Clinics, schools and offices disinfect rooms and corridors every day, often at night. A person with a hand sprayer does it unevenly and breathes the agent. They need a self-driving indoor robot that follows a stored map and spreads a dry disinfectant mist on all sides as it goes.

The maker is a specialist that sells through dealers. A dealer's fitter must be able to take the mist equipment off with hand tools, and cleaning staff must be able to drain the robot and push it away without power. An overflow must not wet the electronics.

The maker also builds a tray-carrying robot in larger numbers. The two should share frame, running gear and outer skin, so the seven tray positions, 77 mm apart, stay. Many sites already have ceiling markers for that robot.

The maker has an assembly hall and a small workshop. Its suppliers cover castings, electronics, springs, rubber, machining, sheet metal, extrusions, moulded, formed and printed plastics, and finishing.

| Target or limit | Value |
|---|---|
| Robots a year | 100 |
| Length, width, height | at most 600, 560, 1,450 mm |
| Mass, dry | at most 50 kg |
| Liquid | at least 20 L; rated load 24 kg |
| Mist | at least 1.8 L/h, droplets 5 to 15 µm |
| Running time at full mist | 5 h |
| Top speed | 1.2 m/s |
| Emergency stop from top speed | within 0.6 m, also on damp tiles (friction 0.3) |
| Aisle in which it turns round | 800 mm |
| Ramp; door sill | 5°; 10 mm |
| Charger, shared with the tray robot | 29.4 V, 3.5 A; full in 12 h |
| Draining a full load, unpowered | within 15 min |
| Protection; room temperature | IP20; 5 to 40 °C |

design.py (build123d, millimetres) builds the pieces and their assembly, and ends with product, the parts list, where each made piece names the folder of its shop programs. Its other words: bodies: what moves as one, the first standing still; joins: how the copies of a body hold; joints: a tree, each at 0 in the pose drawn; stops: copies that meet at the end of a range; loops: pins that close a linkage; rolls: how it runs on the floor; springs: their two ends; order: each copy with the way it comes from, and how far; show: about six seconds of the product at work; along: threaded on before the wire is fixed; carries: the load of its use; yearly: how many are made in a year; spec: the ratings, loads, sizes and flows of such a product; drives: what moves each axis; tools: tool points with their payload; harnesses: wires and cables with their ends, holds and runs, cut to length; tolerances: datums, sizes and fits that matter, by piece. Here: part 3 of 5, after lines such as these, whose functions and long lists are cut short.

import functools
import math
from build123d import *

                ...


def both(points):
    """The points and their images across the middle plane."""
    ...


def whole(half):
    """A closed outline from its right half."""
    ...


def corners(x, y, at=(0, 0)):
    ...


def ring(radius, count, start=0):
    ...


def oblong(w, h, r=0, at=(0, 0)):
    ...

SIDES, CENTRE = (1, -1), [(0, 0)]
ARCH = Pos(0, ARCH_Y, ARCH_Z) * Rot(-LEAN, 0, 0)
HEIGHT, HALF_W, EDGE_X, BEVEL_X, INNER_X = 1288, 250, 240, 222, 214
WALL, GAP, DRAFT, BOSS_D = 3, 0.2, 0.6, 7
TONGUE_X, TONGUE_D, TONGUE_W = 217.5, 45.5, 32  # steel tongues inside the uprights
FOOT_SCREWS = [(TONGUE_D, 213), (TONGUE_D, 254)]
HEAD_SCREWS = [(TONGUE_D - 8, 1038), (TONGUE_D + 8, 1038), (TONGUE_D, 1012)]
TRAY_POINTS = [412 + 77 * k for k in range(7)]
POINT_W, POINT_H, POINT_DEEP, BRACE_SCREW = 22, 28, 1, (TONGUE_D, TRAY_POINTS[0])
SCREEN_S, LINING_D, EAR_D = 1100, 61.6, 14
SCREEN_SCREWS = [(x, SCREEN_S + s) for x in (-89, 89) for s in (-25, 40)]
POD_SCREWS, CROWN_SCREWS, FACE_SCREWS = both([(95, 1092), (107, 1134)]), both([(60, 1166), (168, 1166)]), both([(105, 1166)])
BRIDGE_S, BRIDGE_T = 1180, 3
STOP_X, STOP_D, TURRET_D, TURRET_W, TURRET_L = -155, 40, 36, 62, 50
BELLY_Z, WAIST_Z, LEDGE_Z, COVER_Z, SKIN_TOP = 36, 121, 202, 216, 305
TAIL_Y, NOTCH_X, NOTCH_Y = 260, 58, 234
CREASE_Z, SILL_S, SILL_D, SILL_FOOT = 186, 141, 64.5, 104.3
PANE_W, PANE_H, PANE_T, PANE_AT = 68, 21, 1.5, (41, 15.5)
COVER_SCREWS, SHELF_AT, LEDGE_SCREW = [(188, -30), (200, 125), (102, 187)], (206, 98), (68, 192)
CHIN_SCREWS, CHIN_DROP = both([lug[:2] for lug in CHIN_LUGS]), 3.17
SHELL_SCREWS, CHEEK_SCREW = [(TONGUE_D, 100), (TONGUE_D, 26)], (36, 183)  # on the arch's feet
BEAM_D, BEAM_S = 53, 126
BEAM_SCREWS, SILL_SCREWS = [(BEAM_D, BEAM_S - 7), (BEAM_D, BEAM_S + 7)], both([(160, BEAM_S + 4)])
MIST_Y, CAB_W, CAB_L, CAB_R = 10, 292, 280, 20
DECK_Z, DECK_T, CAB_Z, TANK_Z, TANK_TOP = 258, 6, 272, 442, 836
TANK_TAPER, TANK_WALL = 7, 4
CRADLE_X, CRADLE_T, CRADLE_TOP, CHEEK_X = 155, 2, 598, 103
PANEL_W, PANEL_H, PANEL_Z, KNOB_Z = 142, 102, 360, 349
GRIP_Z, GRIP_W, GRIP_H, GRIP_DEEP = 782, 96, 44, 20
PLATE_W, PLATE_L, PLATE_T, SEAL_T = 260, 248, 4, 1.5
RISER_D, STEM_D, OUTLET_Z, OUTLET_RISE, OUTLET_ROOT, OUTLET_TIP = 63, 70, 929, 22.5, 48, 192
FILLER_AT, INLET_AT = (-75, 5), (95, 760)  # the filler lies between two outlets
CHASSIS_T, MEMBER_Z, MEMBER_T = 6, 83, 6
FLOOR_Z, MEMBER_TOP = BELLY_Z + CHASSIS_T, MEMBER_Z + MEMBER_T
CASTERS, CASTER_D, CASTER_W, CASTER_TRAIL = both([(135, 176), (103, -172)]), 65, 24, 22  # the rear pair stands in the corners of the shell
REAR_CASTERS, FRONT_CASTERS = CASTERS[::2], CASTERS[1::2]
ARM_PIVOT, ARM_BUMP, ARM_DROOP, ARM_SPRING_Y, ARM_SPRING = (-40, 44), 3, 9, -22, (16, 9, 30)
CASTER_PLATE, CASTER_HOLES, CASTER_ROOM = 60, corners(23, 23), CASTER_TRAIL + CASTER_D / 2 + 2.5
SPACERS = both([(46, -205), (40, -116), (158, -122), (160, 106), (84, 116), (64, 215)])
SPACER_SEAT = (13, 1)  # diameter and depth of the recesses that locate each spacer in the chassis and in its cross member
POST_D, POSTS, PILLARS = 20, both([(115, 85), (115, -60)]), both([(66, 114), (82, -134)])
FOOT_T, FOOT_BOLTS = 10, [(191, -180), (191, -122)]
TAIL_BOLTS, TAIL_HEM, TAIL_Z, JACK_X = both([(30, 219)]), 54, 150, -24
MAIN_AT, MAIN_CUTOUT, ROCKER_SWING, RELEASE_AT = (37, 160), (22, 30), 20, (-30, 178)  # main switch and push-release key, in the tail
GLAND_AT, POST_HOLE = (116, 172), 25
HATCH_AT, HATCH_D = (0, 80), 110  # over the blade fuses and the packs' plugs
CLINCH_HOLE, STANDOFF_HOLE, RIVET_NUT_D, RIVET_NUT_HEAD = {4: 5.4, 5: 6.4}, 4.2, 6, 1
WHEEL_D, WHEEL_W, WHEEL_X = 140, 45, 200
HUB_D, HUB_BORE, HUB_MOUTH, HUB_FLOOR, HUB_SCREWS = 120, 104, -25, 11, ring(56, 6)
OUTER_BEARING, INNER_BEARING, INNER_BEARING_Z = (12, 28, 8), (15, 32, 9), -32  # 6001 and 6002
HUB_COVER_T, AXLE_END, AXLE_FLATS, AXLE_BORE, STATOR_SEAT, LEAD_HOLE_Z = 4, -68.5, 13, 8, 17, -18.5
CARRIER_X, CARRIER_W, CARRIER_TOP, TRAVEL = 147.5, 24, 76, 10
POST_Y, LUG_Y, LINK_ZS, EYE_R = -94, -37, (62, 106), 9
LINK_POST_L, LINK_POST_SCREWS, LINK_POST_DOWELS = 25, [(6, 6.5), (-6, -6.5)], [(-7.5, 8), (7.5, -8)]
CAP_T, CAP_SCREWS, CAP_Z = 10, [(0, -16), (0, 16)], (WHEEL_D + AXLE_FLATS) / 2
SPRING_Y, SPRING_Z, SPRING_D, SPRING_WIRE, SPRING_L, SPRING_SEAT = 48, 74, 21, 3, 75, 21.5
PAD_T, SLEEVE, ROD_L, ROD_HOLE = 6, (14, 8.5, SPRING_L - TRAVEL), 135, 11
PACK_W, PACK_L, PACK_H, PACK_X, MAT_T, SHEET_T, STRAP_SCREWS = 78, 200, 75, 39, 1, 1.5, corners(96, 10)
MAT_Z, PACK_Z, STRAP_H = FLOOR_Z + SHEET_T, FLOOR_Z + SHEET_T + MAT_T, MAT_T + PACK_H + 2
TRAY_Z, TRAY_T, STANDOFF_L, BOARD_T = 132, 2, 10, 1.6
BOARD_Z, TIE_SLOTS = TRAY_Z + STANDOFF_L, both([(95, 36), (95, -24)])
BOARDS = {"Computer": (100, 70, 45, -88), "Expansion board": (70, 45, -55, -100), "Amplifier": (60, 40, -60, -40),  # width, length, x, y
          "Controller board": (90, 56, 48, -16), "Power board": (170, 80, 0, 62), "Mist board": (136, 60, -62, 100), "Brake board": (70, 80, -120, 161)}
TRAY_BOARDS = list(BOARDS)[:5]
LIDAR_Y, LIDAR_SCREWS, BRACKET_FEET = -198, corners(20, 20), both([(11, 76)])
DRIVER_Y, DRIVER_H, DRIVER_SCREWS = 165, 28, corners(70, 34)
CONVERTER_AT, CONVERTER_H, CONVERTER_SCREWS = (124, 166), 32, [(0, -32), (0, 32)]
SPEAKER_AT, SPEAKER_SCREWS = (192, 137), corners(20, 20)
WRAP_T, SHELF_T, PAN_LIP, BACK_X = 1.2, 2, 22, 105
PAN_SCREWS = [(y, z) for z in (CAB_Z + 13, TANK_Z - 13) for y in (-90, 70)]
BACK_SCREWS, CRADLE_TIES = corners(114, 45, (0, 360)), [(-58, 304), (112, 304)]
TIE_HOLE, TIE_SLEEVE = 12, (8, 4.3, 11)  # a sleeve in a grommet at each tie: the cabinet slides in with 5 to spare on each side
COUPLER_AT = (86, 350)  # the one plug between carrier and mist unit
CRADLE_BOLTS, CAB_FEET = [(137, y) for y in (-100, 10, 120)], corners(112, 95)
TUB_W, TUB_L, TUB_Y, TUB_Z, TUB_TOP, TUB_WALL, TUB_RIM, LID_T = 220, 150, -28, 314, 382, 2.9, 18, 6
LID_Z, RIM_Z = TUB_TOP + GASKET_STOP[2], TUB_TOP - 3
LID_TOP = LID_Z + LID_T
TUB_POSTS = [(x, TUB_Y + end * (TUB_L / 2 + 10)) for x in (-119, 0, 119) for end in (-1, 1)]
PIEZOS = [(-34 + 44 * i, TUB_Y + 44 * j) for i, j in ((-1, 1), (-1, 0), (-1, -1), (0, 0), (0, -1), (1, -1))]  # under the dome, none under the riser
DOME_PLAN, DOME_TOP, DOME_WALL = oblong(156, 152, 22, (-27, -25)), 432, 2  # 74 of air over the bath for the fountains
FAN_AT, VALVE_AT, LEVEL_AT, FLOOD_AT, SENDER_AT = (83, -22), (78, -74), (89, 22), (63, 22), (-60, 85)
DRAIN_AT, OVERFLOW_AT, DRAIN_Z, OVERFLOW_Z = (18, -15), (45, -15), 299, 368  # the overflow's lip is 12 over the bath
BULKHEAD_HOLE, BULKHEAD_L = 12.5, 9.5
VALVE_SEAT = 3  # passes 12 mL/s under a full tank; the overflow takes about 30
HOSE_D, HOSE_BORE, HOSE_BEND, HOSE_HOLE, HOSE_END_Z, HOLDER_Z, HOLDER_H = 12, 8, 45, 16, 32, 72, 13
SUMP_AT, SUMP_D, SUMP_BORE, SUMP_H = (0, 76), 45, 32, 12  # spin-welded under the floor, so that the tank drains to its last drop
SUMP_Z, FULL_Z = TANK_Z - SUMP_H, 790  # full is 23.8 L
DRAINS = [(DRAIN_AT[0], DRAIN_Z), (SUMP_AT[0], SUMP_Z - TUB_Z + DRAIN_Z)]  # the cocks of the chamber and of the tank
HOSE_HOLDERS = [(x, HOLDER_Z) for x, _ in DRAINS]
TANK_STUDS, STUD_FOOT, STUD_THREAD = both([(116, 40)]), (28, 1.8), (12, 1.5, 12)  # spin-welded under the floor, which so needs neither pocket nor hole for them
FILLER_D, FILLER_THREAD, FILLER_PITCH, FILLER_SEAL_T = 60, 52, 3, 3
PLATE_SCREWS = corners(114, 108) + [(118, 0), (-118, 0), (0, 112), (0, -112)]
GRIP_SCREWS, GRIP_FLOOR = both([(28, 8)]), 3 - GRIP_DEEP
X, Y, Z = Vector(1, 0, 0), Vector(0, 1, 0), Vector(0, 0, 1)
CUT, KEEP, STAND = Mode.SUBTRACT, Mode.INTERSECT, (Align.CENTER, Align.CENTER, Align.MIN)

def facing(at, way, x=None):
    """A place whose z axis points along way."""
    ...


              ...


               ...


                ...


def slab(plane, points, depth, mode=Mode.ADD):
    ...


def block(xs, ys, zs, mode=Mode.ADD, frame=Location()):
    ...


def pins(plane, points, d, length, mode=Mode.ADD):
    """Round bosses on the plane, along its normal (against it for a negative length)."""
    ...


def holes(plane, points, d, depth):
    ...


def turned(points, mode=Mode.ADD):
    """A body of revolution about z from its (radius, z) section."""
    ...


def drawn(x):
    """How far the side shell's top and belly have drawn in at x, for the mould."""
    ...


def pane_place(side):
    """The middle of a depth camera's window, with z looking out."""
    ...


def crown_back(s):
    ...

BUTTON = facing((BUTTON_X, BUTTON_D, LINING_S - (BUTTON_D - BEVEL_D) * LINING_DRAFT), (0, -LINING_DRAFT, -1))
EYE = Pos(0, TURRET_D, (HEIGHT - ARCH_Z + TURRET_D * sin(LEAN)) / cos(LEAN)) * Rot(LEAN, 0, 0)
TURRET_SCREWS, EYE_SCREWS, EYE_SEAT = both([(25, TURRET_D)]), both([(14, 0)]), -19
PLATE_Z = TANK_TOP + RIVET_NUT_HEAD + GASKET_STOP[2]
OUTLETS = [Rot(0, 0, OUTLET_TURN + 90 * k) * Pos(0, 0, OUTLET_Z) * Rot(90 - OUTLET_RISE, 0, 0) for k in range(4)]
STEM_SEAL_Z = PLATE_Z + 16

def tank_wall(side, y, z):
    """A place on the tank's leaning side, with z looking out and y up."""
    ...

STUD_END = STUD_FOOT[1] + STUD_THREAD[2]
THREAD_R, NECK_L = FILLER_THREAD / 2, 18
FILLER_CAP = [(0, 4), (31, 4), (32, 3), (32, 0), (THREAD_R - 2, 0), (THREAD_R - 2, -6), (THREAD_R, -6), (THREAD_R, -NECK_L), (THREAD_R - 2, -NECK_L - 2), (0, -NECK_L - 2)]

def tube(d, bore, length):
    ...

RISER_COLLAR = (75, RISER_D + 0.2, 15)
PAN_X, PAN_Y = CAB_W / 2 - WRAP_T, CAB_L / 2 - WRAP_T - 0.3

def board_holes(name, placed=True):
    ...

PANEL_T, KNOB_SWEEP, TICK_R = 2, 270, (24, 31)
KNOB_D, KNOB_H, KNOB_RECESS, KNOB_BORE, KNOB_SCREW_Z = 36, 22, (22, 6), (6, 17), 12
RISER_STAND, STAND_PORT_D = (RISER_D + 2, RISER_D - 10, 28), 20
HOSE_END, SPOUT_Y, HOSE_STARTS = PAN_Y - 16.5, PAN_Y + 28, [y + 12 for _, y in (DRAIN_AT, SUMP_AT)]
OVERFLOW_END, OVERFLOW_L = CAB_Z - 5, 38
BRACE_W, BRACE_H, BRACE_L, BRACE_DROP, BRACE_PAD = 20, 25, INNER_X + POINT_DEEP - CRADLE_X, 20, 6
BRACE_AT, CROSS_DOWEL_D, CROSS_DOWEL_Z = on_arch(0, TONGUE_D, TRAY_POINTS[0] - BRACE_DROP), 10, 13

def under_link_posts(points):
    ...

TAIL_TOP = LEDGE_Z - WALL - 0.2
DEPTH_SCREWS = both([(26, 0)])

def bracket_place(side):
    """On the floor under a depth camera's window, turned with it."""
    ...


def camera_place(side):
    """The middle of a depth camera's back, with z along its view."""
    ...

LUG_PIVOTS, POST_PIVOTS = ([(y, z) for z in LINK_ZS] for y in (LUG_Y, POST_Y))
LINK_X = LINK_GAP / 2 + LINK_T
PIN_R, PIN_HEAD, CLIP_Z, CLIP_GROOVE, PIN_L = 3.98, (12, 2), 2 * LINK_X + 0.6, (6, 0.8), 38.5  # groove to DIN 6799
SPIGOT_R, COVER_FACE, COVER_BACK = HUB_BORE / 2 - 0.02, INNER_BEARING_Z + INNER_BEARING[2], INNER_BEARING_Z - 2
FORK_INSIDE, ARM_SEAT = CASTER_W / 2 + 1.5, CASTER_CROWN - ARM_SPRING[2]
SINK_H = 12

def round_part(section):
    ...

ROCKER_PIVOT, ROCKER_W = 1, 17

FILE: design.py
def make_main_switch():
    w, h = MAIN_CUTOUT
    with BuildPart() as p:
        slab(Plane.XY, oblong(w + 3, h + 3, 1.5), 2)
        slab(Plane.XY, oblong(w - 0.2, h - 0.2, 0.5), -18)
        for side in SIDES:
            slab(across(-4), [(side * (h / 2 + y), z) for y, z in ((-1, -2.05), (0.5, -2.05), (-0.1, -8), (-1, -8))], 8)
        slab(level(2), oblong(ROCKER_W + 0.4, h - 4), -10, CUT)
        holes(across(-w / 2 + 1), [(0, -ROCKER_PIVOT)], 3.06, w - 2)
    return p.part


def make_main_rocker():
    with BuildPart() as p:
        slab(Plane(Pos(0, 0, -ROCKER_PIVOT) * Rot(-ROCKER_SWING / 2, 0, 0) * across(-ROCKER_W / 2).location), [(-11.5, -3), (11.5, -3), (11.5, 7, 1), (0, 5.5, 30), (-11.5, 7, 1)], ROCKER_W)
        pins(across(-ROCKER_W / 2 - 1.3), [(0, -ROCKER_PIVOT)], 3, ROCKER_W + 2.6)
    return p.part


RELEASE_L = 48


def make_release_switch(): return round_part([(0, -RELEASE_L), (14, -RELEASE_L), (14, 0), (8, 0), (8, 9), (5.03, 9), (5.03, -6), (0, -6)])


def make_release_key():
    with BuildPart() as p:
        pins(level(-6), CENTRE, 10, 15)
        slab(across(-1), [(-3, 9), (3, 9), (7, 13, 3), (7, 24, 5), (-7, 24, 5), (-7, 13, 3)], 2)
    return p.part


def make_float_valve():
    """Screws onto the refill coupling as its nut; z runs into the tank, and its float stands at the full level."""
    rise = FULL_Z - INLET_AT[1]
    with BuildPart() as p:
        slab(Plane.XY, ring(11 / cos(30), 6), 8)
        Cylinder(10, 30, align=STAND)
        slab(across(-2), [(0, 26), (0, 33), (-rise, 50), (-rise, 43)], 4)
        pins(level(42), [(0, -rise)], 36, 50)
        holes(Plane.XY, CENTRE, 12, 8)
        holes(Plane.XY, CENTRE, 6, 22)
        holes(upright(0), [(0, 18)], 6, -11)
    return p.part


def make_gland():
    with BuildPart() as p:
        slab(Plane.XY, ring(9.5 / cos(30), 6), 3.5)
        turned([(0, -8), (8, -8), (8, 3.5), (7.6, 3.5), (7.6, 5.5), (10.6, 5.5), (10.6, 19), (7.6, 25), (0, 25)])
        holes(level(-8), CENTRE, 6.5, 33)
    return p.part


PLUG_KNEE, PLUG_ARM = 29, 32


def make_mist_plug():
    """An angled M12 plug, in one with its coupling ring."""
    with BuildPart() as p:
        turned([(6, 6), (9, 6), (9, 19), (7, 19), (7, 20), (9, 20), (9, PLUG_KNEE + 9, 2), (0, PLUG_KNEE + 9), (0, 14), (6, 14)])
        pins(upright(0), [(0, PLUG_KNEE)], 14, -PLUG_ARM)
    return p.part


def make_hose_holder():
    with BuildPart() as p:
        slab(upright(6), oblong(16, HOLDER_H + 5, 2, (0, (HOLDER_H + 5) / 2)), 12)
        holes(upright(6), [(0, HOLDER_H)], HOSE_D - 0.4, 12)
        slab(upright(6), whole([(4, HOLDER_H), (5.5, HOLDER_H + 5)]), 12, CUT)
        holes(Plane.XY, CENTRE, 4.5, 3)
        holes(level(3), CENTRE, 8.5, HOLDER_H)
    return p.part


def make_level_shaft():
    with BuildPart() as p:
        pins(level(-4), CENTRE, 5.96, 24.5)
        block((-4, 4), (-4, -1.5), (10, 22), CUT)
    return p.part


def make_piezo_module():
    """A 20 mm disc in a threaded holder, over its finned oscillator."""
    with BuildPart() as p:
        slab(Plane.XY, oblong(42, 42, 3), -20)
        with Locations((-6, 0, -20)), GridLocations(5, 0, 5, 1):
            Box(2.5, 42, 14, mode=CUT)
        slab(level(-20), oblong(8, 10, 1, (14, 0)), -7)
        Cylinder(12, 10, align=STAND)
        holes(level(10), CENTRE, 20, -5)
    return p.part


def make_feed_valve():
    """Two seats in series, each with its own coil: either one holds back the tank."""
    with BuildPart() as p:
        turned([(0, -62), (5, -62), (5, -46), (11, -46), (11, -5), (13, -5), (13, 0), (8, 0), (8, 11), (0, 11)])
        for turn in (0, -90):
            block((-14, 14), (8, 40), (-40, -12), frame=Rot(0, 0, turn))
        holes(level(11), CENTRE, VALVE_SEAT, -73)
        holes(level(11), CENTRE, 8, -30)
        holes(level(-62), CENTRE, 6, 40)
    return p.part


def make_drain_elbow():
    z = DRAIN_Z - TUB_Z + WASHER_T
    with BuildPart() as p:
        turned([(0, z - 7), (8, z - 7), (8, -3), (10, -3), (10, 0), (6, 0), (6, BULKHEAD_L), (0, BULKHEAD_L)])
        pins(upright(0), [(0, z)], HOSE_BORE + 0.4, -27)
        holes(level(z - 4), CENTRE, 6.4, BULKHEAD_L + 4 - z)
        holes(upright(0), [(0, z)], 6, -27)
    return p.part


COCK_PLUG_Z = 14


def make_drain_cock():
    with BuildPart() as p:
        turned([(3, -30), (4.2, -30), (4.2, -10), (10.5, -10), (10.5, 0), (14, 0), (14, 4), (11, 4), (11, 24), (6, 26), (4.2, 26), (4.2, 44), (3, 44)])  # G1/2 bulkhead
        holes(upright(6), [(0, COCK_PLUG_Z)], 10.06, 20)
    return p.part


def make_drain_lever():
    with BuildPart() as p:
        pins(upright(6), [(0, COCK_PLUG_Z)], 10, 22)
        slab(upright(-15), oblong(22, 8, 3, (0, COCK_PLUG_Z)), 7)
        holes(across(-6), [(0, COCK_PLUG_Z)], 6, 12)
    return p.part


# ================================================================ Standard parts
HEADS = {"ISO7380": {4: (7.6, 2.2), 5: (9.5, 2.75), 6: (10.5, 3.3)}, "ISO4762": {5: (8.5, 5)}, "ISO7045": {3: (5.6, 2.4)}, "TAPPING": {2.9: (5.5, 2.4), 3.5: (6.6, 2.9)}}
WASHER_T = 0.8 * SEAL_T  # a rubber washer, squeezed


@functools.cache
def screw(name):
    kind, size = name.split()
    d, length = map(float, size.lstrip("M").split("x"))
    (head, high), tip = HEADS[kind][d], (0.4 * d, 0.8 * d) if kind == "TAPPING" else (0.12 * d, 0.12 * d)
    crown = [(head / 2, high)] if kind == "ISO4762" else [(head / 2, 0.2 * high), (0.42 * head, 0.55 * high), (0.24 * head, high)]
    with BuildPart() as p:
        turned([(0, -length), (d / 2 - tip[0], -length), (d / 2, tip[1] - length), (d / 2, 0), (head / 2, 0)] + crown + [(0, high)])
        slab(level(high), ring(0.34 * d, 6), -0.55 * high, CUT)
    return p.part


def nut(d, flats, high):
    with BuildPart() as p:
        slab(Plane.XY, ring(flats / 2 / cos(30), 6), high)
        holes(Plane.XY, CENTRE, d, high)
    return p.part


def lock_nut(d, flats, high, top):
    with BuildPart() as p:
        add(nut(d, flats, high))
        turned([(d / 2, high), (0.47 * flats, high), (0.4 * flats, top), (d / 2, top)])
    return p.part


def make_brake_pillar():
    with BuildPart() as p:
        slab(Plane.XY, ring(2.75 / cos(30), 6), STANDOFF_L)
        pins(Plane.XY, CENTRE, 3, -MEMBER_T)
        holes(level(STANDOFF_L), CENTRE, 3, -7)
    return p.part


def make_pin_clip():
    with BuildPart() as p:
        add(tube(12, CLIP_GROOVE[0], 0.7))
        block((0, 7), (-2.6, 2.6), (0, 1), CUT)
    return p.part


def stud(d, length): return round_part([(0, -length), (d / 2, -length), (d / 2, 0), (0, 0)])
def dowel(d, length): return round_part([(0, 0), (d / 2 - 0.4, 0), (d / 2, 0.4), (d / 2, length - 0.4), (d / 2 - 0.4, length), (0, length)])
def clinch_nut(d): return round_part([(d / 2 + r, z) for r, z in ((0, -0.9), (0.7, -0.9), (0.7, 0), (1.9, 0), (1.9, 2), (0, 2))])
def make_rubber_foot(): return round_part([(0, -8), (12.6, -8), (15, 0), (0, 0)])


def make_rivet_nut():
    """As set, with its bulb under the tank's wall."""
    r, bulb = RIVET_NUT_D / 2, -TANK_WALL - 1.4
    return round_part([(0, -15), (r, -15), (r, bulb), (4.3, bulb), (4.3, -TANK_WALL), (r, -TANK_WALL), (r, 0), (4.5, 0), (4.5, RIVET_NUT_HEAD), (2, RIVET_NUT_HEAD), (2, -13.5), (0, -13.5)])


def o_ring(bore, cord):
    with BuildPart() as p:
        Torus((bore + cord) / 2, cord / 2)
    return p.part


# ================================================================ Where each copy stands
HOME, MIST, DOWN = Location(), Pos(0, MIST_Y, 0), Rot(180, 0, 0)
WHEELS = [Pos(side * WHEEL_X, 0, WHEEL_D / 2) * Rot(0, side * 90, 0) for side in SIDES]
CARRIERS = [Pos(side * CARRIER_X, 0, 0) for side in SIDES]
PIN_PLACES = [(y, z) for z in LINK_ZS for y in (LUG_Y, POST_Y)]
SCREEN = ARCH * facing((0, EAR_D, SCREEN_S), Y)
BRACES = [ARCH * facing((side * CRADLE_X, *BRACE_SCREW), X * side, Y * side) for side in SIDES]
DIAL = MIST * facing((0, WRAP_T - CAB_L / 2, KNOB_Z), -Y)
COCKS = [MIST * facing((x, PAN_Y, z), Y) for x, z in DRAINS]
MAIN, RELEASE = facing((MAIN_AT[0], NOTCH_Y, MAIN_AT[1]), Y), facing((RELEASE_AT[0], NOTCH_Y - 2, RELEASE_AT[1]), Y)
COUPLER = MIST * facing((COUPLER_AT[0], CAB_L / 2 + WRAP_T, COUPLER_AT[1]), Y)
INLET, GRIPS = MIST * tank_wall(1, *INLET_AT), [MIST * tank_wall(side, 0, GRIP_Z) for side in SIDES]
SPRING_AT, SPRING_TOP, TANK_FLOOR, KNOB_LIFT = both([(CARRIER_X, SPRING_Y)]), SPRING_Z + SPRING_L, TANK_Z + TANK_WALL, 4.2
MIST_BOARD_Z = CAB_Z + STANDOFF_L
BASE_BOARD_HOLES = [q for name in TRAY_BOARDS for q in board_holes(name)]


def up(points, z, frames=(HOME,)):
    return [frame * Pos(x, y, z) for frame in frames for x, y in points]


def down(points, z, frames=(HOME,)):
    return [place * DOWN for place in up(points, z, frames)]


def sideways(points, x, out, frame=HOME):
    """On both sides at (y, z) points, looking outward (1) or inward (-1)."""
    return [frame * facing((side * x, y, z), X * side * out) for side in SIDES for y, z in points]


def backward(points, y, way=1, frame=HOME):
    return [frame * facing((x, y, z), Y * way) for x, z in points]


def placed(name, piece):
    return [place * piece for place in AT[name]]


AT = {
    # Chassis and casters
    "Chassis": up(CENTRE, BELLY_Z),
    "Front member": up(CENTRE, MEMBER_Z),
    "Rear member": up(CENTRE, MEMBER_Z),
    "Spacer": up(SPACERS, FLOOR_Z - SPACER_SEAT[1]),
    "Spacer screw": down(SPACERS, BELLY_Z),
    "Member screw": up(SPACERS, MEMBER_TOP),
    "Caster plate": up(REAR_CASTERS, 0),
    "Caster fork": up(REAR_CASTERS, 0),
    "Caster wheel": [facing((x, y + CASTER_TRAIL, CASTER_D / 2), X) for x, y in REAR_CASTERS],
    "Front caster plate": up(FRONT_CASTERS, 0),
    "Front caster fork": up(FRONT_CASTERS, 0),
    "Front caster arm": up(FRONT_CASTERS, 0),
    "Front caster spring": up([(x, y + ARM_SPRING_Y) for x, y in FRONT_CASTERS], ARM_SEAT),
    "Front caster wheel": [facing((x, y + CASTER_TRAIL, CASTER_D / 2), X) for x, y in FRONT_CASTERS],
    "Caster screw": down(CASTER_HOLES, MEMBER_Z - 2.5, up(CASTERS, 0)),
    "Deck post": up(POSTS, FLOOR_Z),
    "Post screw": down(POSTS, BELLY_Z),
    # Hub motors
    "Axle": WHEELS,
    "Hub": WHEELS,
    "Hub cover": WHEELS,
    "Tyre": WHEELS,
    "Key": WHEELS,
    "Stator": WHEELS,
    "Winding": WHEELS,
    "Wheel encoder": WHEELS,
    "Magnet ring": WHEELS,
    "Encoder magnet": up(CENTRE, COVER_FACE, WHEELS),
    "Outer bearing race": up(CENTRE, HUB_FLOOR, WHEELS),
    "Outer bearing ring": up(CENTRE, HUB_FLOOR, WHEELS),
    "Inner bearing race": up(CENTRE, INNER_BEARING_Z, WHEELS),
    "Inner bearing ring": up(CENTRE, INNER_BEARING_Z, WHEELS),
    "Hub screw": down(HUB_SCREWS, HUB_MOUTH - HUB_COVER_T, WHEELS),
    # Suspension
    "Wheel carrier": CARRIERS,
    "Axle cap": up(CENTRE, CAP_Z, CARRIERS),
    "Cap screw": up(CAP_SCREWS, CAP_Z + CAP_T, CARRIERS),
    "Pivot bush": [at for frame in CARRIERS for pivots in (LUG_PIVOTS, POST_PIVOTS) for at in sideways(pivots, CARRIER_W / 2, -1, frame)],
    "Link": [frame * Pos(0, y, z) for frame in CARRIERS for y, z in POST_PIVOTS],
    "Link post": CARRIERS,
    "Link post dowel": up(under_link_posts(LINK_POST_DOWELS), FLOOR_Z - 5.5),
    "Link post screw": down(under_link_posts(LINK_POST_SCREWS), BELLY_Z),
    "Pivot pin": sideways(PIN_PLACES, CARRIER_X + LINK_X, -1),  # the flat heads face the wheel
    "Pin clip": sideways(PIN_PLACES, CARRIER_X + LINK_X - CLIP_Z - 0.05, -1),
    "Spring rod": up(SPRING_AT, BELLY_Z - 6 + ROD_L),

    "Rod nut": down(SPRING_AT, BELLY_Z),
    "Droop pad": up(SPRING_AT, FLOOR_Z),
    "Spring": up(SPRING_AT, SPRING_Z),
    "Bump sleeve": up(SPRING_AT, SPRING_TOP - SLEEVE[2]),
    "Spring washer": up(SPRING_AT, SPRING_TOP),
    "Preload nut": up(SPRING_AT, SPRING_TOP + 2),
    # Packs, boards and sensors
    "Battery tray": up(CENTRE, FLOOR_Z),
    "Battery mat": up(CENTRE, MAT_Z),
    "Battery": up(both([(PACK_X, 0)]), PACK_Z),
    "Battery pad": up(CENTRE, PACK_Z + PACK_H - 1),
    "Battery strap": up(CENTRE, MAT_Z),
    "Strap screw": up(STRAP_SCREWS, MAT_Z + SHEET_T),
    "Wheel driver": up([(0, DRIVER_Y)], MEMBER_TOP),
    "Driver screw": up(DRIVER_SCREWS, MEMBER_TOP + 3, [Pos(0, DRIVER_Y)]),
    "Mist converter": up([CONVERTER_AT], MEMBER_TOP),
    "Converter screw": up(CONVERTER_SCREWS, MEMBER_TOP + 3, [Pos(*CONVERTER_AT)]),
    "Brake pillar": up(board_holes("Brake board"), MEMBER_TOP),
    "Brake board": up([BOARDS["Brake board"][2:]], MEMBER_TOP + STANDOFF_L),
    "Brake board screw": up(board_holes("Brake board"), MEMBER_TOP + STANDOFF_L + BOARD_T),
    "Tray pillar": up(PILLARS, MEMBER_TOP),
    "Pillar screw": down(PILLARS, MEMBER_Z),
    "Electronics tray": up(CENTRE, TRAY_Z),
    "Tray screw": up(PILLARS, TRAY_Z + TRAY_T),
    "Board standoff": up(BASE_BOARD_HOLES, TRAY_Z),
    "Power board": up([BOARDS["Power board"][2:]], BOARD_Z),
    "Controller board": up([BOARDS["Controller board"][2:]], BOARD_Z),
    "Computer": up([BOARDS["Computer"][2:]], BOARD_Z),
    "Expansion board": up([BOARDS["Expansion board"][2:]], BOARD_Z),
    "Amplifier": up([BOARDS["Amplifier"][2:]], BOARD_Z),
    "Board screw": up(BASE_BOARD_HOLES, BOARD_Z + BOARD_T),
    "Computer fan": up([BOARDS["Computer"][2:]], BOARD_Z + BOARD_T + SINK_H),
    "Computer fan screw": up(corners(16, 16, BOARDS["Computer"][2:]), BOARD_Z + BOARD_T + SINK_H + 10),
    "Speaker": up(both([SPEAKER_AT]), MEMBER_TOP),
    "Speaker screw": up(SPEAKER_SCREWS, 1.5, up(both([SPEAKER_AT]), MEMBER_TOP)),
    "Lidar": up([(0, LIDAR_Y)], MEMBER_TOP),
    "Lidar screw": down(LIDAR_SCREWS, MEMBER_Z, [Pos(0, LIDAR_Y)]),
    "Camera bracket": [bracket_place(side) for side in SIDES],
    "Bracket screw": up(BRACKET_FEET, MEMBER_TOP + 2, map(bracket_place, SIDES)),
    "Depth camera": [camera_place(side) for side in SIDES],
    "Depth camera screw": down(DEPTH_SCREWS, -2, map(camera_place, SIDES)),
    "Tail panel": [HOME],
    "Tail nut": up(TAIL_BOLTS, FLOOR_Z + 2) + down(both([LEDGE_SCREW]), TAIL_TOP - 2) + backward(HOSE_HOLDERS, NOTCH_Y - 2, -1),
    "Tail screw": down(TAIL_BOLTS, BELLY_Z),
    "Hose holder": backward(HOSE_HOLDERS, NOTCH_Y),
    "Holder screw": backward(HOSE_HOLDERS, NOTCH_Y + 3),
    "Charge jack": backward([(JACK_X, TAIL_Z)], NOTCH_Y),
    "Jack nut": backward([(JACK_X, TAIL_Z)], NOTCH_Y - 2, -1),
    "Main switch": [MAIN],
    "Main rocker": [MAIN],
    "Release switch": [RELEASE],
    "Release key": [RELEASE],
    "Release nut": backward([RELEASE_AT], NOTCH_Y),
    "Tail seal": up(CENTRE, TAIL_TOP),
    "Power button": [ARCH * BUTTON],
    "Button nut": down(CENTRE, -WALL, [ARCH * BUTTON]),
    # Arch
    "Arch foot right": [HOME],
    "Upright right": [ARCH],
    "Upright cover right": [ARCH],
    "Arch foot left": [HOME],
    "Upright left": [ARCH],
    "Upright cover left": [ARCH],
    "Crown face": [ARCH],
    "Crown cover": [ARCH],
    "Foot screw": up(both(FOOT_BOLTS), MEMBER_TOP + FOOT_T),
    "Arch beam": [ARCH * facing((0, BEAM_D, BEAM_S), X)],
    "Beam screw": sideways(BEAM_SCREWS, TONGUE_X + FOOT_T, 1, ARCH),
    "Upright screw": sideways(FOOT_SCREWS, INNER_X, -1, ARCH),
    "Tray point cover": sideways([(TONGUE_D, s) for s in TRAY_POINTS[1:]], INNER_X + POINT_DEEP, -1, ARCH),
    "Crown bridge": [ARCH],
    "Bridge nut": sideways(HEAD_SCREWS, TONGUE_X + BRIDGE_T, 1, ARCH),
    "Crown nut": backward(CROWN_SCREWS, TONGUE_D + TONGUE_W / 2 - BRIDGE_T, -1, ARCH),
    "Bridge screw": sideways(HEAD_SCREWS, INNER_X, -1, ARCH),
    "Face screw": backward(FACE_SCREWS, EAR_D + BRIDGE_T, 1, ARCH),
    "Screen": [SCREEN],
    "Screen screw": backward(SCREEN_SCREWS, EAR_D + 1, 1, ARCH),
    "Screen glass": [ARCH],
    "Pod back": [ARCH],
    "Pod screw": backward(POD_SCREWS, LINING_D + WALL, 1, ARCH),
    "Crown screw": backward(CROWN_SCREWS, crown_back(CROWN_SCREWS[0][1] - 3), 1, ARCH),
    "Camera turret": [ARCH],
    "Turret screw": down(TURRET_SCREWS, BRIDGE_S, [ARCH]),
    "Ceiling camera": up(CENTRE, EYE_SEAT, [ARCH * EYE]),
    "Ceiling camera screw": up(EYE_SCREWS, EYE_SEAT + 1.6, [ARCH * EYE]),
    "Ceiling window": up(CENTRE, -2, [ARCH * EYE]),
    "Stop switch": up([(STOP_X, STOP_D)], BRIDGE_S + BRIDGE_T, [ARCH]),
    "Stop button": up([(STOP_X, STOP_D)], BRIDGE_S + BRIDGE_T, [ARCH]),
    "Stop nut": down([(STOP_X, STOP_D)], BRIDGE_S, [ARCH]),
    # Base skin
    "Side shell right": [HOME],
    "Side shell left": [HOME],
    "Shell screw": sideways(SHELL_SCREWS, TONGUE_X, -1, ARCH),
    "Shelf screw": up(both([SHELF_AT]), MEMBER_TOP + 2.62) + up(both([LEDGE_SCREW]), LEDGE_Z - drawn(LEDGE_SCREW[0] - 3)),
    "Front shell": [HOME],
    "Chin screw": down(CHIN_SCREWS, BELLY_Z - CHIN_DROP),
    "Cheek screw": sideways([CHEEK_SCREW], INNER_X - 0.2, -1, ARCH),
    "Camera window": up(CENTRE, -PANE_T, map(pane_place, SIDES)),
    "Sill panel": [ARCH],
    "Sill screw": backward(SILL_SCREWS, SILL_D, 1, ARCH),
    "Cover seal": [HOME],
    "Light strip": [HOME],
    "Base cover": [HOME],
    "Cover screw": up(both(COVER_SCREWS), COVER_Z),
    "Cover grommet": up(POSTS, COVER_Z - WALL),
    "Hatch plug": up([HATCH_AT], COVER_Z - WALL),
    "Gland": up([GLAND_AT], COVER_Z),
    "Gland nut": down([GLAND_AT], COVER_Z - WALL),
    # Deck and cradle
    "Deck": up(CENTRE, DECK_Z),
    "Deck screw": up(POSTS, DECK_Z + DECK_T),
    "Drip pan": [HOME],
    "Cradle side right": [HOME],
    "Cradle side left": [HOME],
    "Cradle screw": up(both(CRADLE_BOLTS), DECK_Z + DECK_T + CRADLE_T),
    "Brace": BRACES,
    "Brace screw": down([(0, -BRACE_DROP)], -CRADLE_T, BRACES),
    "Cross dowel": up([(0, -BRACE_DROP)], CROSS_DOWEL_Z, BRACES),
    "Pad screw": down(CENTRE, BRACE_L - BRACE_PAD, BRACES),
    "Cradle grommet": sideways(CRADLE_TIES, CRADLE_X - CRADLE_T, 1, MIST),
    "Cabinet sleeve": sideways(CRADLE_TIES, CAB_W / 2, 1, MIST),
    "Cabinet washer": sideways(CRADLE_TIES, CAB_W / 2 + TIE_SLEEVE[2], 1, MIST),
    "Cabinet screw": sideways(CRADLE_TIES, CAB_W / 2 + TIE_SLEEVE[2] + 1, 1, MIST),
    # Mist cabinet
    "Cabinet floor": up(CENTRE, CAB_Z, [MIST]),
    "Rubber foot": up(CAB_FEET, CAB_Z, [MIST]),
    "Floor grommet": up([OVERFLOW_AT], CAB_Z, [MIST]),
    "Cabinet wrap": [MIST],
    "Tank shelf": up(CENTRE, TANK_Z, [MIST]),
    "Pan nut": sideways(PAN_SCREWS[:2], PAN_X - SHEET_T, -1, MIST) + sideways(PAN_SCREWS[2:], PAN_X - SHELF_T, -1, MIST),
    "Pan screw": sideways(PAN_SCREWS[:2], CAB_W / 2, 1, MIST) + sideways(PAN_SCREWS[2:], CAB_W / 2, 1, MIST),
    "Cabinet nut": sideways(CRADLE_TIES, PAN_X, -1, MIST),
    "Cabinet back": [MIST],
    "Back nut": backward(BACK_SCREWS, CAB_L / 2 - WRAP_T, -1, MIST),
    "Back screw": backward(BACK_SCREWS, CAB_L / 2 + WRAP_T, 1, MIST),
    "Coupler": [COUPLER],
    "Coupler nut": down(CENTRE, -WRAP_T, [COUPLER]),
    "Mist plug": [COUPLER],
    "Mist board standoff": up(board_holes("Mist board"), CAB_Z, [MIST]),
    "Mist board": up([BOARDS["Mist board"][2:]], MIST_BOARD_Z, [MIST]),
    "Mist board screw": up(board_holes("Mist board"), MIST_BOARD_Z + BOARD_T, [MIST]),
    "Control panel": backward([(0, PANEL_Z)], -CAB_L / 2, -1, MIST),
    "Level control": [DIAL],
    "Level shaft": [DIAL],
    "Level nut": up(CENTRE, WRAP_T + PANEL_T, [DIAL]),
    "Knob": up(CENTRE, KNOB_LIFT, [DIAL]),
    "Knob screw": backward([(0, KNOB_LIFT + KNOB_SCREW_Z)], -13.5, -1, DIAL),
    # Mist chamber
    "Chamber post": up(TUB_POSTS, CAB_Z + SHEET_T, [MIST]),
    "Chamber post screw": down(TUB_POSTS, CAB_Z, [MIST]),
    "Chamber": [MIST],
    "Chamber gasket": up(CENTRE, TUB_TOP, [MIST]),
    "Gasket stop": up(TUB_POSTS, TUB_TOP, [MIST]) + up(PLATE_SCREWS, TANK_TOP + RIVET_NUT_HEAD, [MIST]),
    "Chamber lid": up(CENTRE, LID_Z, [MIST]),
    "Lid screw": up(TUB_POSTS, LID_TOP, [MIST]),
    "Splash baffle": [MIST],
    "Riser stand": up(CENTRE, LID_TOP, [MIST]),
    "Mist dome": [MIST],
    "Piezo module": up(PIEZOS, TUB_Z - WASHER_T, [MIST]),
    "Piezo seal": down(PIEZOS, TUB_Z, [MIST]),
    "Piezo nut": up(PIEZOS, TUB_Z + TUB_WALL, [MIST]),
    "Mist fan": up([FAN_AT], LID_TOP, [MIST]),
    "Mist fan screw": up(corners(25, 25, FAN_AT), LID_TOP + 25, [MIST]),
    "Float switch": down([LEVEL_AT], LID_Z - WASHER_T, [MIST]),
    "Flood switch": down([FLOOD_AT], LID_Z - WASHER_T, [MIST]),
    "Level sender": up([SENDER_AT], TANK_FLOOR + WASHER_T, [MIST]),
    "Float seal": down([LEVEL_AT, FLOOD_AT], LID_Z, [MIST]) + up([SENDER_AT], TANK_FLOOR, [MIST]),
    "Float nut": up([LEVEL_AT, FLOOD_AT], LID_TOP, [MIST]) + down([SENDER_AT], TANK_Z, [MIST]),
    "Drain elbow": up([DRAIN_AT], TUB_Z - WASHER_T, [MIST]) + up([SUMP_AT], SUMP_Z - WASHER_T, [MIST]),
    "Overflow union": up([OVERFLOW_AT], TUB_Z - WASHER_T, [MIST]),
    "Elbow seal": down([DRAIN_AT], TUB_Z, [MIST]) + down([SUMP_AT], SUMP_Z, [MIST]) + down([OVERFLOW_AT], TUB_Z, [MIST]),
    "Elbow nut": up([DRAIN_AT], TUB_Z + TUB_WALL, [MIST]) + up([SUMP_AT], SUMP_Z + TANK_WALL, [MIST]),
    "Standpipe": up([OVERFLOW_AT], TUB_Z + TUB_WALL, [MIST]),
    "Drain hose": backward(DRAINS[:1], HOSE_STARTS[0], 1, MIST),
    "Sump hose": backward(DRAINS[1:], HOSE_STARTS[1], 1, MIST),
    "Spout hose": [MIST * Pos(DRAIN_AT[0], 0)],
    "Tank hose": [MIST * Pos(SUMP_AT[0], 0)],
    "Overflow hose": up([OVERFLOW_AT], OVERFLOW_END, [MIST]),
    "Hose clip": [MIST * facing((x, y + 4, z), Y) for (x, z), start in zip(DRAINS, HOSE_STARTS) for y in (start, HOSE_END - 14, SPOUT_Y)] + up([OVERFLOW_AT], OVERFLOW_END + OVERFLOW_L - 10, [MIST]),
    "Drain cock": COCKS,
    "Drain lever": COCKS,
    "Cock nut": down(CENTRE, -SHEET_T, COCKS[:1]) + down(CENTRE, -SHELF_T, COCKS[1:]),
    # Tank and outlets
    "Tank": [MIST],
    "Sump": up([SUMP_AT], SUMP_Z, [MIST]),
    "Tank stud": down(TANK_STUDS, TANK_Z, [MIST]),
    "Tank washer": down(TANK_STUDS, TANK_Z - SHELF_T, [MIST]),
    "Tank nut": down(TANK_STUDS, TANK_Z - SHELF_T - 3, [MIST]),
    "Feed valve": [MIST * Pos(*VALVE_AT, TANK_Z - WASHER_T) * Rot(0, 0, -90)],
    "Valve seal": down([VALVE_AT], TANK_Z, [MIST]),
    "Valve nut": up([VALVE_AT], TANK_FLOOR, [MIST]),
    "Inlet": up(CENTRE, WASHER_T, [INLET]),
    "Inlet seal": [INLET],
    "Float valve": down(CENTRE, -TANK_WALL, [INLET]),
    "Grip": GRIPS,
    "Grip screw": up(GRIP_SCREWS, GRIP_FLOOR, GRIPS),
    "Grip washer": up(GRIP_SCREWS, -GRIP_DEEP, GRIPS),
    "Grip nut": down(GRIP_SCREWS, -GRIP_DEEP - TANK_WALL, GRIPS),
    "Rivet nut": up(PLATE_SCREWS, TANK_TOP, [MIST]),
    "Riser seal": up(CENTRE, TANK_FLOOR, [MIST]) + up(CENTRE, DOME_TOP, [MIST]),
    "Riser": up(CENTRE, LID_TOP + RISER_STAND[2], [MIST]),
    "Riser collar": up(CENTRE, TANK_TOP - RISER_COLLAR[2], [MIST]),
    "Top gasket": up(CENTRE, TANK_TOP, [MIST]),
    "Top plate": up(CENTRE, PLATE_Z, [MIST]),
    "Plate screw": up(PLATE_SCREWS, PLATE_Z + PLATE_T, [MIST]),
    "Filler neck": up([FILLER_AT], PLATE_Z + PLATE_T, [MIST]),
    "Filler cap": up([FILLER_AT], PLATE_Z + PLATE_T + 0.7 * FILLER_SEAL_T, [MIST]),
    "Filler seal": up([FILLER_AT], PLATE_Z + PLATE_T - 0.3 * FILLER_SEAL_T, [MIST]),
    "Outlet stem": [MIST],
    "Stem seal": up(CENTRE, STEM_SEAL_Z, [MIST]),
    "Outlet duct": [MIST * at * Pos(0, 0, OUTLET_ROOT) for at in OUTLETS],
}


# ================================================================ What each piece is
def made(folder, material, finish, **more):
    return {"folder": folder, "material": material, "finish": finish, **more}


def bought(what, finish=None, grams=None, **more):
    return {key: value for key, value in {"bought": what, "finish": finish, "grams": grams, **more}.items() if value}


def thread(male, d, pitch, z0, z1, points=CENTRE):
    return [{"male": male, "d": d, "pitch": pitch, "from": [x, y, z0], "to": [x, y, z1]} for x, y in points]


# Screws of the wheels, suspension, casters, chassis and arch take medium thread lock; machine screws that pass through plastics have a nylon patch instead.
ALU, STEEL, SHEET_STEEL, STAINLESS = "aluminium 6061-T6", "mild steel S235", "steel DC01", "stainless steel 304"
WHITE, BLACK, ZINC = "#f1f1ef paint", "#1b1b1d paint", "zinc steel"
MOTOR = "frameless brushless hub motor 92 x 20, 24 V 150 W, 5 N m, with Hall sensors and 1024-line encoder"
CASTER = "swivel castor 65 mm, soft polyurethane, plate 60 x 60, 50 kg"
SPRUNG_CASTER = "spring-loaded swivel castor 65 mm, soft polyurethane, plate 60 x 60, 50 kg, 40 to 100 N over 12 mm of travel"
STOP = "emergency stop switch 16 mm, latching, two positively opening contacts, 24 V 3 A"
MAIN_UNIT = "two-pole rocker switch, splashproof, snap-in 22 x 30, 32 V 30 A"
RELEASE_UNIT = "key-operated cam switch 16 mm, five poles, two positions, 48 V 10 A"
LEVEL = "potentiometer 10k with seven detents, 6 mm flatted shaft"
COCK_UNIT = "drain cock G1/2 with 8 mm barbs, polypropylene"
PIECES = {
    "Chassis": made("chassis", ALU, "black anodised aluminium"),
    "Front member": made("front_member", STEEL, BLACK),
    "Rear member": made("rear_member", STEEL, BLACK),
    "Spacer": made("spacer", ALU, "black anodised aluminium"),
    "Spacer screw": bought("ISO7380 M5x16"),
    "Member screw": bought("ISO7380 M5x16"),
    "Caster plate": bought(CASTER, "zinc steel", 115),
    "Caster fork": bought(CASTER, "zinc steel", 115),
    "Caster wheel": bought(CASTER, "dark grey rubber", 80),
    "Front caster plate": bought(SPRUNG_CASTER, "zinc steel", 115),
    "Front caster fork": bought(SPRUNG_CASTER, "zinc steel", 150),
    "Front caster arm": bought(SPRUNG_CASTER, "zinc steel", 60),
    "Front caster spring": bought(SPRUNG_CASTER, "blackened steel", 18),
    "Front caster wheel": bought(SPRUNG_CASTER, "dark grey rubber", 80),
    "Caster screw": bought("ISO7380 M5x8"),
    "Deck post": made("deck_post", ALU, "black anodised aluminium"),
    "Post screw": bought("ISO7380 M6x16"),
    "Axle": made("axle", "steel C45", "blackened steel"),
    "Hub": made("hub", ALU, "aluminium"),
    "Hub cover": made("hub_cover", ALU, "aluminium"),
    "Tyre": made("tyre", "rubber NR", "black rubber"),
    "Key": bought("parallel key DIN 6885 A 5 x 5 x 14", "steel", 3),
    "Stator": bought(MOTOR, "steel", 720),
    "Winding": bought(MOTOR, "copper", 290),
    "Wheel encoder": bought(MOTOR, "green plastic", 8),
    "Magnet ring": bought(MOTOR, "nickel", 255),
    "Encoder magnet": bought("multipole encoder ring magnet 50 x 38 x 1.5", "dark grey plastic", 5),
    "Outer bearing race": bought("BEARING 6001"),
    "Outer bearing ring": bought("BEARING 6001"),
    "Inner bearing race": bought("BEARING 6002"),
    "Inner bearing ring": bought("BEARING 6002"),
    "Hub screw": bought("ISO7380 M4x10"),
    "Wheel carrier": made("wheel_carrier", ALU, "aluminium"),
    "Axle cap": made("axle_cap", STEEL, ZINC),
    "Cap screw": bought("ISO4762 M5x20"),
    "Pivot bush": bought("flanged plain bush 8 x 10 x 10, sintered bronze", "bronze", 3),
    "Link": made("link", STEEL, ZINC),
    "Link post": made("link_post", ALU, "aluminium"),
    "Link post dowel": bought("ISO2338 4x12"),
    "Link post screw": bought("ISO7380 M5x16"),
    "Pivot pin": made("pivot_pin", "stainless steel 303", "stainless steel"),
    "Pin clip": bought("DIN6799 6"),
    "Spring rod": bought("ROD M8x135"),
    "Rod nut": bought("ISO4035 M8"),
    "Droop pad": made("droop_pad", "rubber NR", "black rubber"),
    "Spring": made("spring", "spring steel", "blackened steel"),
    "Bump sleeve": made("bump_sleeve", "TPU", "black rubber"),
    "Spring washer": bought("large washer ISO 7093 8.4 x 24 x 2", "zinc steel", 6),
    "Preload nut": bought("ISO7040 M8"),
    "Battery tray": made("battery_tray", SHEET_STEEL, ZINC),
    "Battery mat": made("battery_mat", "rubber NR", "black rubber"),
    "Battery": bought("lithium-ion battery pack 25.9 V 15.6 Ah in an insulating case, with protection board and thermistor", "black plastic", 2400, material="ABS V0"),
    "Battery pad": made("battery_pad", "foam", "black foam"),
    "Battery strap": made("battery_strap", SHEET_STEEL, ZINC),
    "Strap screw": bought("ISO7380 M5x8"),
    "Wheel driver": bought("dual hub motor servo driver 24 V, 2 x 15 A, CAN, with stop input and brake output", "black anodised aluminium", 420),
    "Driver screw": bought("ISO7380 M4x8"),
    "Mist converter": bought("potted DC converter, 18 to 36 V in, 24 V 5 A out", "aluminium", 290),
    "Converter screw": bought("ISO7380 M5x8"),
    "Brake pillar": bought("hexagonal pillar M3 x 10, male and female, brass", "nickel", 2, threads=thread(True, 3, 0.5, 0, -MEMBER_T) + thread(False, 3, 0.5, STANDOFF_L, STANDOFF_L - 7)),
    "Brake board": made("brake_board", "FR4", "green plastic"),
    "Brake board screw": bought("ISO7045 M3x6"),
    "Tray pillar": made("tray_pillar", ALU, "black anodised aluminium"),
    "Pillar screw": bought("ISO7380 M4x14"),
    "Electronics tray": made("electronics_tray", "aluminium 5052-H32", "aluminium"),
    "Tray screw": bought("ISO7380 M4x10"),
    "Board standoff": bought("STANDOFF M3x10"),
    "Power board": made("power_board", "FR4", "green plastic"),
    "Controller board": made("controller_board", "FR4", "green plastic"),
    "Computer": bought("single-board computer with heat sink and Wi-Fi, 12 V 12 W", "green plastic", 130, threads=thread(False, 3, 0.5, BOARD_T + SINK_H, BOARD_T + SINK_H - 8, corners(16, 16))),
    "Expansion board": bought("self-powered USB hub board, 12 V 1 W, 5 V 3 A for its ports", "green plastic", 25),
    "Amplifier": bought("class D audio amplifier module 15 to 36 V, limited to 2 x 20 W peak", "green plastic", 30),
    "Board screw": bought("ISO7045 M3x6"),
    "Computer fan": bought("fan 40 x 10, 12 V 1 W", "black plastic", 15),
    "Computer fan screw": bought("ISO7045 M3x16"),
    "Speaker": bought("loudspeaker 50 mm, 4 ohm, 20 W peak", "black plastic", 110),
    "Speaker screw": bought("ISO7045 M3x6"),
    "Lidar": bought("2D lidar, 12 m range, 5 V 2.5 W", "black plastic", 190, threads=thread(False, 3, 0.5, 0, 7, LIDAR_SCREWS)),
    "Lidar screw": bought("ISO7045 M3x10"),
    "Camera bracket": made("camera_bracket", SHEET_STEEL, BLACK),
    "Bracket screw": bought("ISO7380 M4x8"),
    "Depth camera": bought("stereo depth camera module, USB, 5 V 2 W", "dark grey plastic", 35, threads=thread(False, 3, 0.5, 0, 6, DEPTH_SCREWS)),
    "Depth camera screw": bought("ISO7045 M3x6"),
    "Tail panel": made("tail_panel", SHEET_STEEL, BLACK),
    "Tail nut": bought("CLINCH M4"),
    "Tail screw": bought("ISO7380 M4x10"),
    "Hose holder": bought("snap-in pipe clip 12 mm, nylon", "black plastic", 2, material="PA6"),
    "Holder screw": bought("ISO7380 M4x8", "stainless steel"),
    "Charge jack": bought("charging socket GX16, three pins, 7 A", "nickel", 14, threads=thread(True, 16, 1, 0, -11)),
    "Jack nut": bought("panel nut M16 x 1", "nickel", 3, threads=thread(False, 16, 1, 0, 3)),
    "Main switch": bought(MAIN_UNIT, "black plastic", 16, material="PA6"),
    "Main rocker": bought(MAIN_UNIT, "#b01e28 plastic", 3, material="PA6"),
    "Release switch": bought(RELEASE_UNIT, "black plastic", 55, threads=thread(True, 16, 1, 0, 9)),
    "Release key": bought(RELEASE_UNIT, "nickel", 12),
    "Release nut": bought("panel nut M16 x 1", "nickel", 3, threads=thread(False, 16, 1, 0, 3)),
    "Tail seal": made("tail_seal", "rubber EPDM", "black rubber"),
    "Power button": bought("piezo push switch 19 mm, 36 V 0.2 A", "black anodised aluminium", 14, threads=thread(True, 19, 1, 0, -14)),
    "Button nut": bought("panel nut M19 x 1", "nickel", 3, threads=thread(False, 19, 1, 0, 3)),
    "Arch foot right": made("arch_foot_right", STEEL, BLACK),
    "Upright right": made("upright_right", "aluminium 6063-T6", BLACK),
    "Upright cover right": made("upright_cover_right", "ABS", "#f1f1ef plastic"),
    "Arch foot left": made("arch_foot_left", STEEL, BLACK),
    "Upright left": made("upright_left", "aluminium 6063-T6", BLACK),
    "Upright cover left": made("upright_cover_left", "ABS", "#f1f1ef plastic"),
    "Crown face": made("crown_face", "ABS", BLACK),
    "Crown cover": made("crown_cover", "ABS", WHITE),
    "Foot screw": bought("ISO7380 M6x16"),
    "Arch beam": made("arch_beam", ALU, "aluminium"),
    "Beam screw": bought("ISO4762 M5x20"),
    "Upright screw": bought("ISO7380 M5x10", "blackened steel"),
    "Tray point cover": made("tray_point_cover", "ABS", "#55565a plastic"),
    "Crown bridge": made("crown_bridge", STEEL, ZINC),
    "Bridge nut": bought("CLINCH M5"),
    "Crown nut": bought("CLINCH M4"),
    "Bridge screw": bought("ISO7380 M5x10", "blackened steel"),
    "Face screw": bought("TAPPING 3.5x12"),
    "Screen": bought("7 inch touch display module, 5 V 3 W", "black plastic", 260),
    "Screen screw": bought("TAPPING 3.5x9.5"),
    "Screen glass": made("screen_glass", "acrylic", "#10141f plastic"),
    "Pod back": made("pod_back", "ABS", "#1b1b1d plastic"),
    "Pod screw": bought("TAPPING 3.5x12", "blackened steel"),
    "Crown screw": bought("ISO7380 M4x10"),
    "Camera turret": made("camera_turret", "PA12", WHITE),
    "Turret screw": bought("TAPPING 3.5x12"),
    "Ceiling camera": bought("infrared marker camera module, USB, 5 V 1.5 W", "black plastic", 15),
    "Ceiling camera screw": bought("TAPPING 2.9x9.5"),
    "Ceiling window": made("ceiling_window", "acrylic", "#15151a plastic"),
    "Stop switch": bought(STOP, "black plastic", 18, threads=thread(True, 16, 1, 0, -11)),
    "Stop button": bought(STOP, "#b01e28 plastic", 7),
    "Stop nut": bought("panel nut M16 x 1", "nickel", 3, threads=thread(False, 16, 1, 0, 3)),
    "Side shell right": made("side_shell_right", "ABS", WHITE),
    "Side shell left": made("side_shell_left", "ABS", WHITE),
    "Shell screw": bought("TAPPING 3.5x19"),
    "Shelf screw": bought("ISO7380 M4x8"),
    "Front shell": made("front_shell", "ABS", BLACK),
    "Chin screw": bought("ISO7380 M4x10"),
    "Cheek screw": bought("ISO7380 M4x8", "blackened steel"),
    "Camera window": made("camera_window", "acrylic", "#3a3d44 plastic"),
    "Sill panel": made("sill_panel", SHEET_STEEL, BLACK),
    "Sill screw": bought("ISO7380 M4x8", "blackened steel"),
    "Cover seal": bought("closed-cell EPDM sponge cord 10 mm, 1320 long, glued into a ring", "black foam", 30, material="foam"),
    "Light strip": bought("side-bending LED strip in a PVC sleeve, blue, 12 V 3 W", "#8fb4e8 plastic", 25, material="PVC"),
    "Base cover": made("base_cover", "ABS", "#2a2a2d plastic"),
    "Cover screw": bought("TAPPING 3.5x12", "blackened steel"),
    "Cover grommet": bought("rubber grommet 25 x 19 x 3", "black rubber", 3, material="rubber EPDM"),
    "Hatch plug": bought("rubber blanking grommet 110 x 3", "black rubber", 36, material="rubber EPDM"),
    "Gland": bought("GLAND M16", "black plastic"),
    "Gland nut": bought("panel nut M16 x 1.5", "nickel", 3, threads=thread(False, 16, 1.5, 0, 4)),
    "Deck": made("deck", ALU, BLACK),
    "Deck screw": bought("ISO7380 M6x16"),
    "Drip pan": made("drip_pan", "PP", "#1b1b1d plastic"),
    "Cradle side right": made("cradle_side_right", SHEET_STEEL, BLACK),
    "Cradle side left": made("cradle_side_left", SHEET_STEEL, BLACK),
    "Cradle screw": bought("ISO7380 M5x8"),
    "Brace": made("brace", ALU, BLACK),
    "Brace screw": bought("ISO7380 M5x20"),
    "Cross dowel": bought("cross dowel M5, 10 x 20", "zinc steel", 11, threads=thread(False, 5, 0.8, -5, 5)),
    "Pad screw": bought("ISO7380 M5x16", "blackened steel"),
    "Cradle grommet": bought("rubber grommet 12 x 8 x 2", "black rubber", 1, material="rubber EPDM"),
    "Cabinet sleeve": bought("stainless spacer 8 x 4.3 x 11", "stainless steel", 3),
    "Cabinet washer": bought("large washer ISO 7093 4.3 x 12 x 1", "black stainless steel", 1),
    "Cabinet screw": bought("ISO7380 M4x16", "black stainless steel"),
    "Cabinet floor": made("cabinet_floor", STAINLESS, "stainless steel"),
    "Rubber foot": bought("FOOT 30x8"),
    "Floor grommet": bought("rubber grommet 16 x 12 x 1.5", "black rubber", 1, material="rubber EPDM"),
    "Cabinet wrap": made("cabinet_wrap", STAINLESS, WHITE),
    "Tank shelf": made("tank_shelf", STAINLESS, "stainless steel"),
    "Pan nut": bought("CLINCH M4"),
    "Pan screw": bought("ISO7380 M4x8", "stainless steel"),
    "Cabinet nut": bought("CLINCH M4"),
    "Cabinet back": made("cabinet_back", STAINLESS, WHITE),
    "Back nut": bought("CLINCH M4"),
    "Back screw": bought("ISO7380 M4x8", "stainless steel"),
    "Coupler": bought("M12 L-coded panel connector with leads, four pins, 16 A", "nickel", 18, threads=thread(True, 16, 1.5, 0, -9) + thread(True, 12, 1, 3, 14)),
    "Coupler nut": bought("panel nut M16 x 1.5", "nickel", 3, threads=thread(False, 16, 1.5, 0, 4)),
    "Mist plug": bought("M12 L-coded angled cable plug, four sockets, 16 A", "black plastic", 30, threads=thread(False, 12, 1, 6, 14)),
    "Mist board standoff": bought("STANDOFF M3x10"),
    "Mist board": made("mist_board", "FR4", "green plastic"),
    "Mist board screw": bought("ISO7045 M3x6", "stainless steel"),
    "Control panel": made("control_panel", "acrylic", "#141416 plastic"),
    "Level control": bought(LEVEL, "zinc steel", 16, threads=thread(True, 10, 0.75, 0, 8)),
    "Level shaft": bought(LEVEL, "aluminium", 3),
    "Level nut": bought("panel nut M10 x 0.75", "nickel", 2, threads=thread(False, 10, 0.75, 0, 2.5)),
    "Knob": made("knob", ALU, "aluminium"),
    "Knob screw": bought("ISO4026 M4x12"),
    "Chamber post": made("chamber_post", ALU, "aluminium"),
    "Chamber post screw": bought("ISO7380 M4x10"),
    "Chamber": made("chamber", "PP", "#dcdcd2 plastic"),
    "Chamber gasket": made("chamber_gasket", "foam", "black foam"),
    "Gasket stop": bought("polyethylene spacer 8 x 4.3 x 4", "black plastic", 0.2, material="HDPE"),
    "Chamber lid": made("chamber_lid", "PP", "#dcdcd2 plastic"),
    "Lid screw": bought("ISO7380 M4x20", "stainless steel"),
    "Splash baffle": made("splash_baffle", "PP", "#dcdcd2 plastic"),
    "Riser stand": made("riser_stand", "PP", "#dcdcd2 plastic"),
    "Mist dome": made("mist_dome", "PP", "#dcdcd2 plastic"),
    "Piezo module": bought("ultrasonic atomiser module 2.4 MHz, 24 V 15 W, 350 mL/h", "stainless steel", 70, threads=thread(True, 24, 1.5, 0, 10)),
    "Piezo seal": bought("EPDM sealing washer 24 x 34 x 1.5", "black rubber", 1, material="rubber EPDM"),
    "Piezo nut": bought("polypropylene back nut M24 x 1.5", "white plastic", 2, material="PP", threads=thread(False, 24, 1.5, 0, 4)),
    "Mist fan": bought("waterproof fan 60 x 25, 24 V 3 W", "black plastic", 65),
    "Mist fan screw": bought("TAPPING 2.9x32", "stainless steel"),
    "Float switch": bought("reed level sensor M10, polypropylene, 50 V 0.5 A", "white plastic", 12, material="PP", threads=thread(True, 10, 1.5, 0, -13)),
    "Flood switch": bought("reed level sensor M10, short stem, polypropylene, 50 V 0.5 A", "white plastic", 11, material="PP", threads=thread(True, 10, 1.5, 0, -13)),
    "Level sender": bought("reed-chain level sensor M10, 370 long, 0 to 4.7 kohm, polypropylene", "white plastic", 45, material="PP", threads=thread(True, 10, 1.5, 0, -13)),
    "Float seal": bought("EPDM sealing washer 10 x 18 x 1.5", "black rubber", 1, material="rubber EPDM"),
    "Float nut": bought("polypropylene back nut M10 x 1.5", "white plastic", 2, material="PP", threads=thread(False, 10, 1.5, 0, 4)),
    "Drain elbow": bought("bulkhead elbow M12 with 8 mm barb, polypropylene", "white plastic", 6, material="PP", threads=thread(True, 12, 1.5, 0, BULKHEAD_L)),
    "Overflow union": bought("straight bulkhead union M12 with 8 mm barb, polypropylene", "white plastic", 4, material="PP", threads=thread(True, 12, 1.5, 0, BULKHEAD_L)),
    "Elbow seal": bought("EPDM sealing washer 12 x 20 x 1.5", "black rubber", 1, material="rubber EPDM"),
    "Elbow nut": bought("polypropylene back nut M12 x 1.5", "white plastic", 2, material="PP", threads=thread(False, 12, 1.5, 0, 4)),
    "Standpipe": made("standpipe", "PP", "#dcdcd2 plastic"),
    "Drain hose": made("drain_hose", "silicone", "white rubber"),
    "Spout hose": bought("silicone hose 12 x 8, 320 long", "black rubber", 24, material="silicone"),
    "Sump hose": made("sump_hose", "silicone", "white rubber"),
    "Tank hose": bought("silicone hose 12 x 8, 435 long", "black rubber", 32, material="silicone"),
    "Overflow hose": made("overflow_hose", "silicone", "white rubber"),
    "Hose clip": bought("spring hose clip 12 mm", "stainless steel", 2),
    "Drain cock": bought(COCK_UNIT, "white plastic", 16, material="PP", threads=thread(True, 21, 1.814, 0, -10)),
    "Drain lever": bought(COCK_UNIT, "blue plastic", 3, material="PP"),
    "Cock nut": bought("polypropylene back nut G1/2", "white plastic", 2, material="PP", threads=thread(False, 21, 1.814, 0, 5)),
    "Tank": made("tank", "HDPE", "#f1f1ef plastic"),
    "Sump": made("sump", "HDPE", "#f1f1ef plastic"),
    "Tank stud": made("tank_stud", "HDPE", "#f1f1ef plastic", threads=thread(True, *STUD_THREAD[:2], STUD_FOOT[1] + 2, STUD_END - 1)),
    "Tank washer": bought("large washer ISO 7093 13 x 37 x 3, nylon", "white plastic", 3, material="PA6"),
    "Tank nut": bought("polypropylene back nut M12 x 1.5, 8 high", "white plastic", 2, material="PP", threads=thread(False, 12, 1.5, 0, 8)),
    "Feed valve": bought("double solenoid valve for gravity feed, two 3 mm seats in series, with strainer, normally closed, 24 V 6 W", "white plastic", 160, material="PP", threads=thread(True, 16, 1.5, 0, 11)),
    "Valve seal": bought("EPDM sealing washer 16 x 26 x 1.5", "black rubber", 1, material="rubber EPDM"),
    "Valve nut": bought("polypropylene back nut M16 x 1.5", "white plastic", 2, material="PP", threads=thread(False, 16, 1.5, 0, 4)),
    "Inlet": bought("self-closing refill coupling M12, brass", "brass", 55, threads=thread(True, 12, 1.5, 0, -12)),
    "Inlet seal": bought("EPDM sealing washer 12 x 20 x 1.5", "black rubber", 1, material="rubber EPDM"),
    "Float valve": bought("float shut-off valve, female M12 x 1.5, polypropylene, 6 bar", "white plastic", 30, material="PP", threads=thread(False, 12, 1.5, 0, 8)),
    "Grip": made("grip", "PA12", BLACK),
    "Grip screw": bought("ISO7380 M4x14", "black stainless steel"),
    "Grip washer": bought("EPDM sealing washer 4 x 14 x 1.5", "black rubber", 1, material="rubber EPDM"),
    "Grip nut": bought("ISO10511 M4", "stainless steel"),
    "Rivet nut": bought("closed-end blind rivet nut M4, A4", "stainless steel", 2, set=True, threads=thread(False, 4, 0.7, -5.5, -13)),
    "Riser seal": bought("EPDM pipe-to-tank seal for 63 mm pipe", "black rubber", 20, material="rubber EPDM"),
    "Riser": made("riser", "PVC", "light grey plastic"),
    "Riser collar": made("riser_collar", "PVC", "light grey plastic"),
    "Top gasket": made("top_gasket", "foam", "black foam"),
    "Top plate": made("top_plate", "acrylic", "#242426 plastic"),
    "Plate screw": bought("ISO7380 M4x20", "black stainless steel"),
    "Filler neck": made("filler_neck", "PVC", "light grey plastic", threads=thread(False, FILLER_THREAD, FILLER_PITCH, 0, -NECK_L)),
    "Filler cap": made("filler_cap", "HDPE", "#77777a plastic", threads=thread(True, FILLER_THREAD, FILLER_PITCH, FILLER_CAP[6][1], FILLER_CAP[-1][1])),
    "Filler seal": made("filler_seal", "foam", "black foam"),
    "Outlet stem": made("outlet_stem", "PA12", "#e2e2e2 paint"),
    "Stem seal": bought("ORING 63x2"),

    "Outlet duct": made("outlet_duct", "PA12", "#e2e2e2 paint"),
}
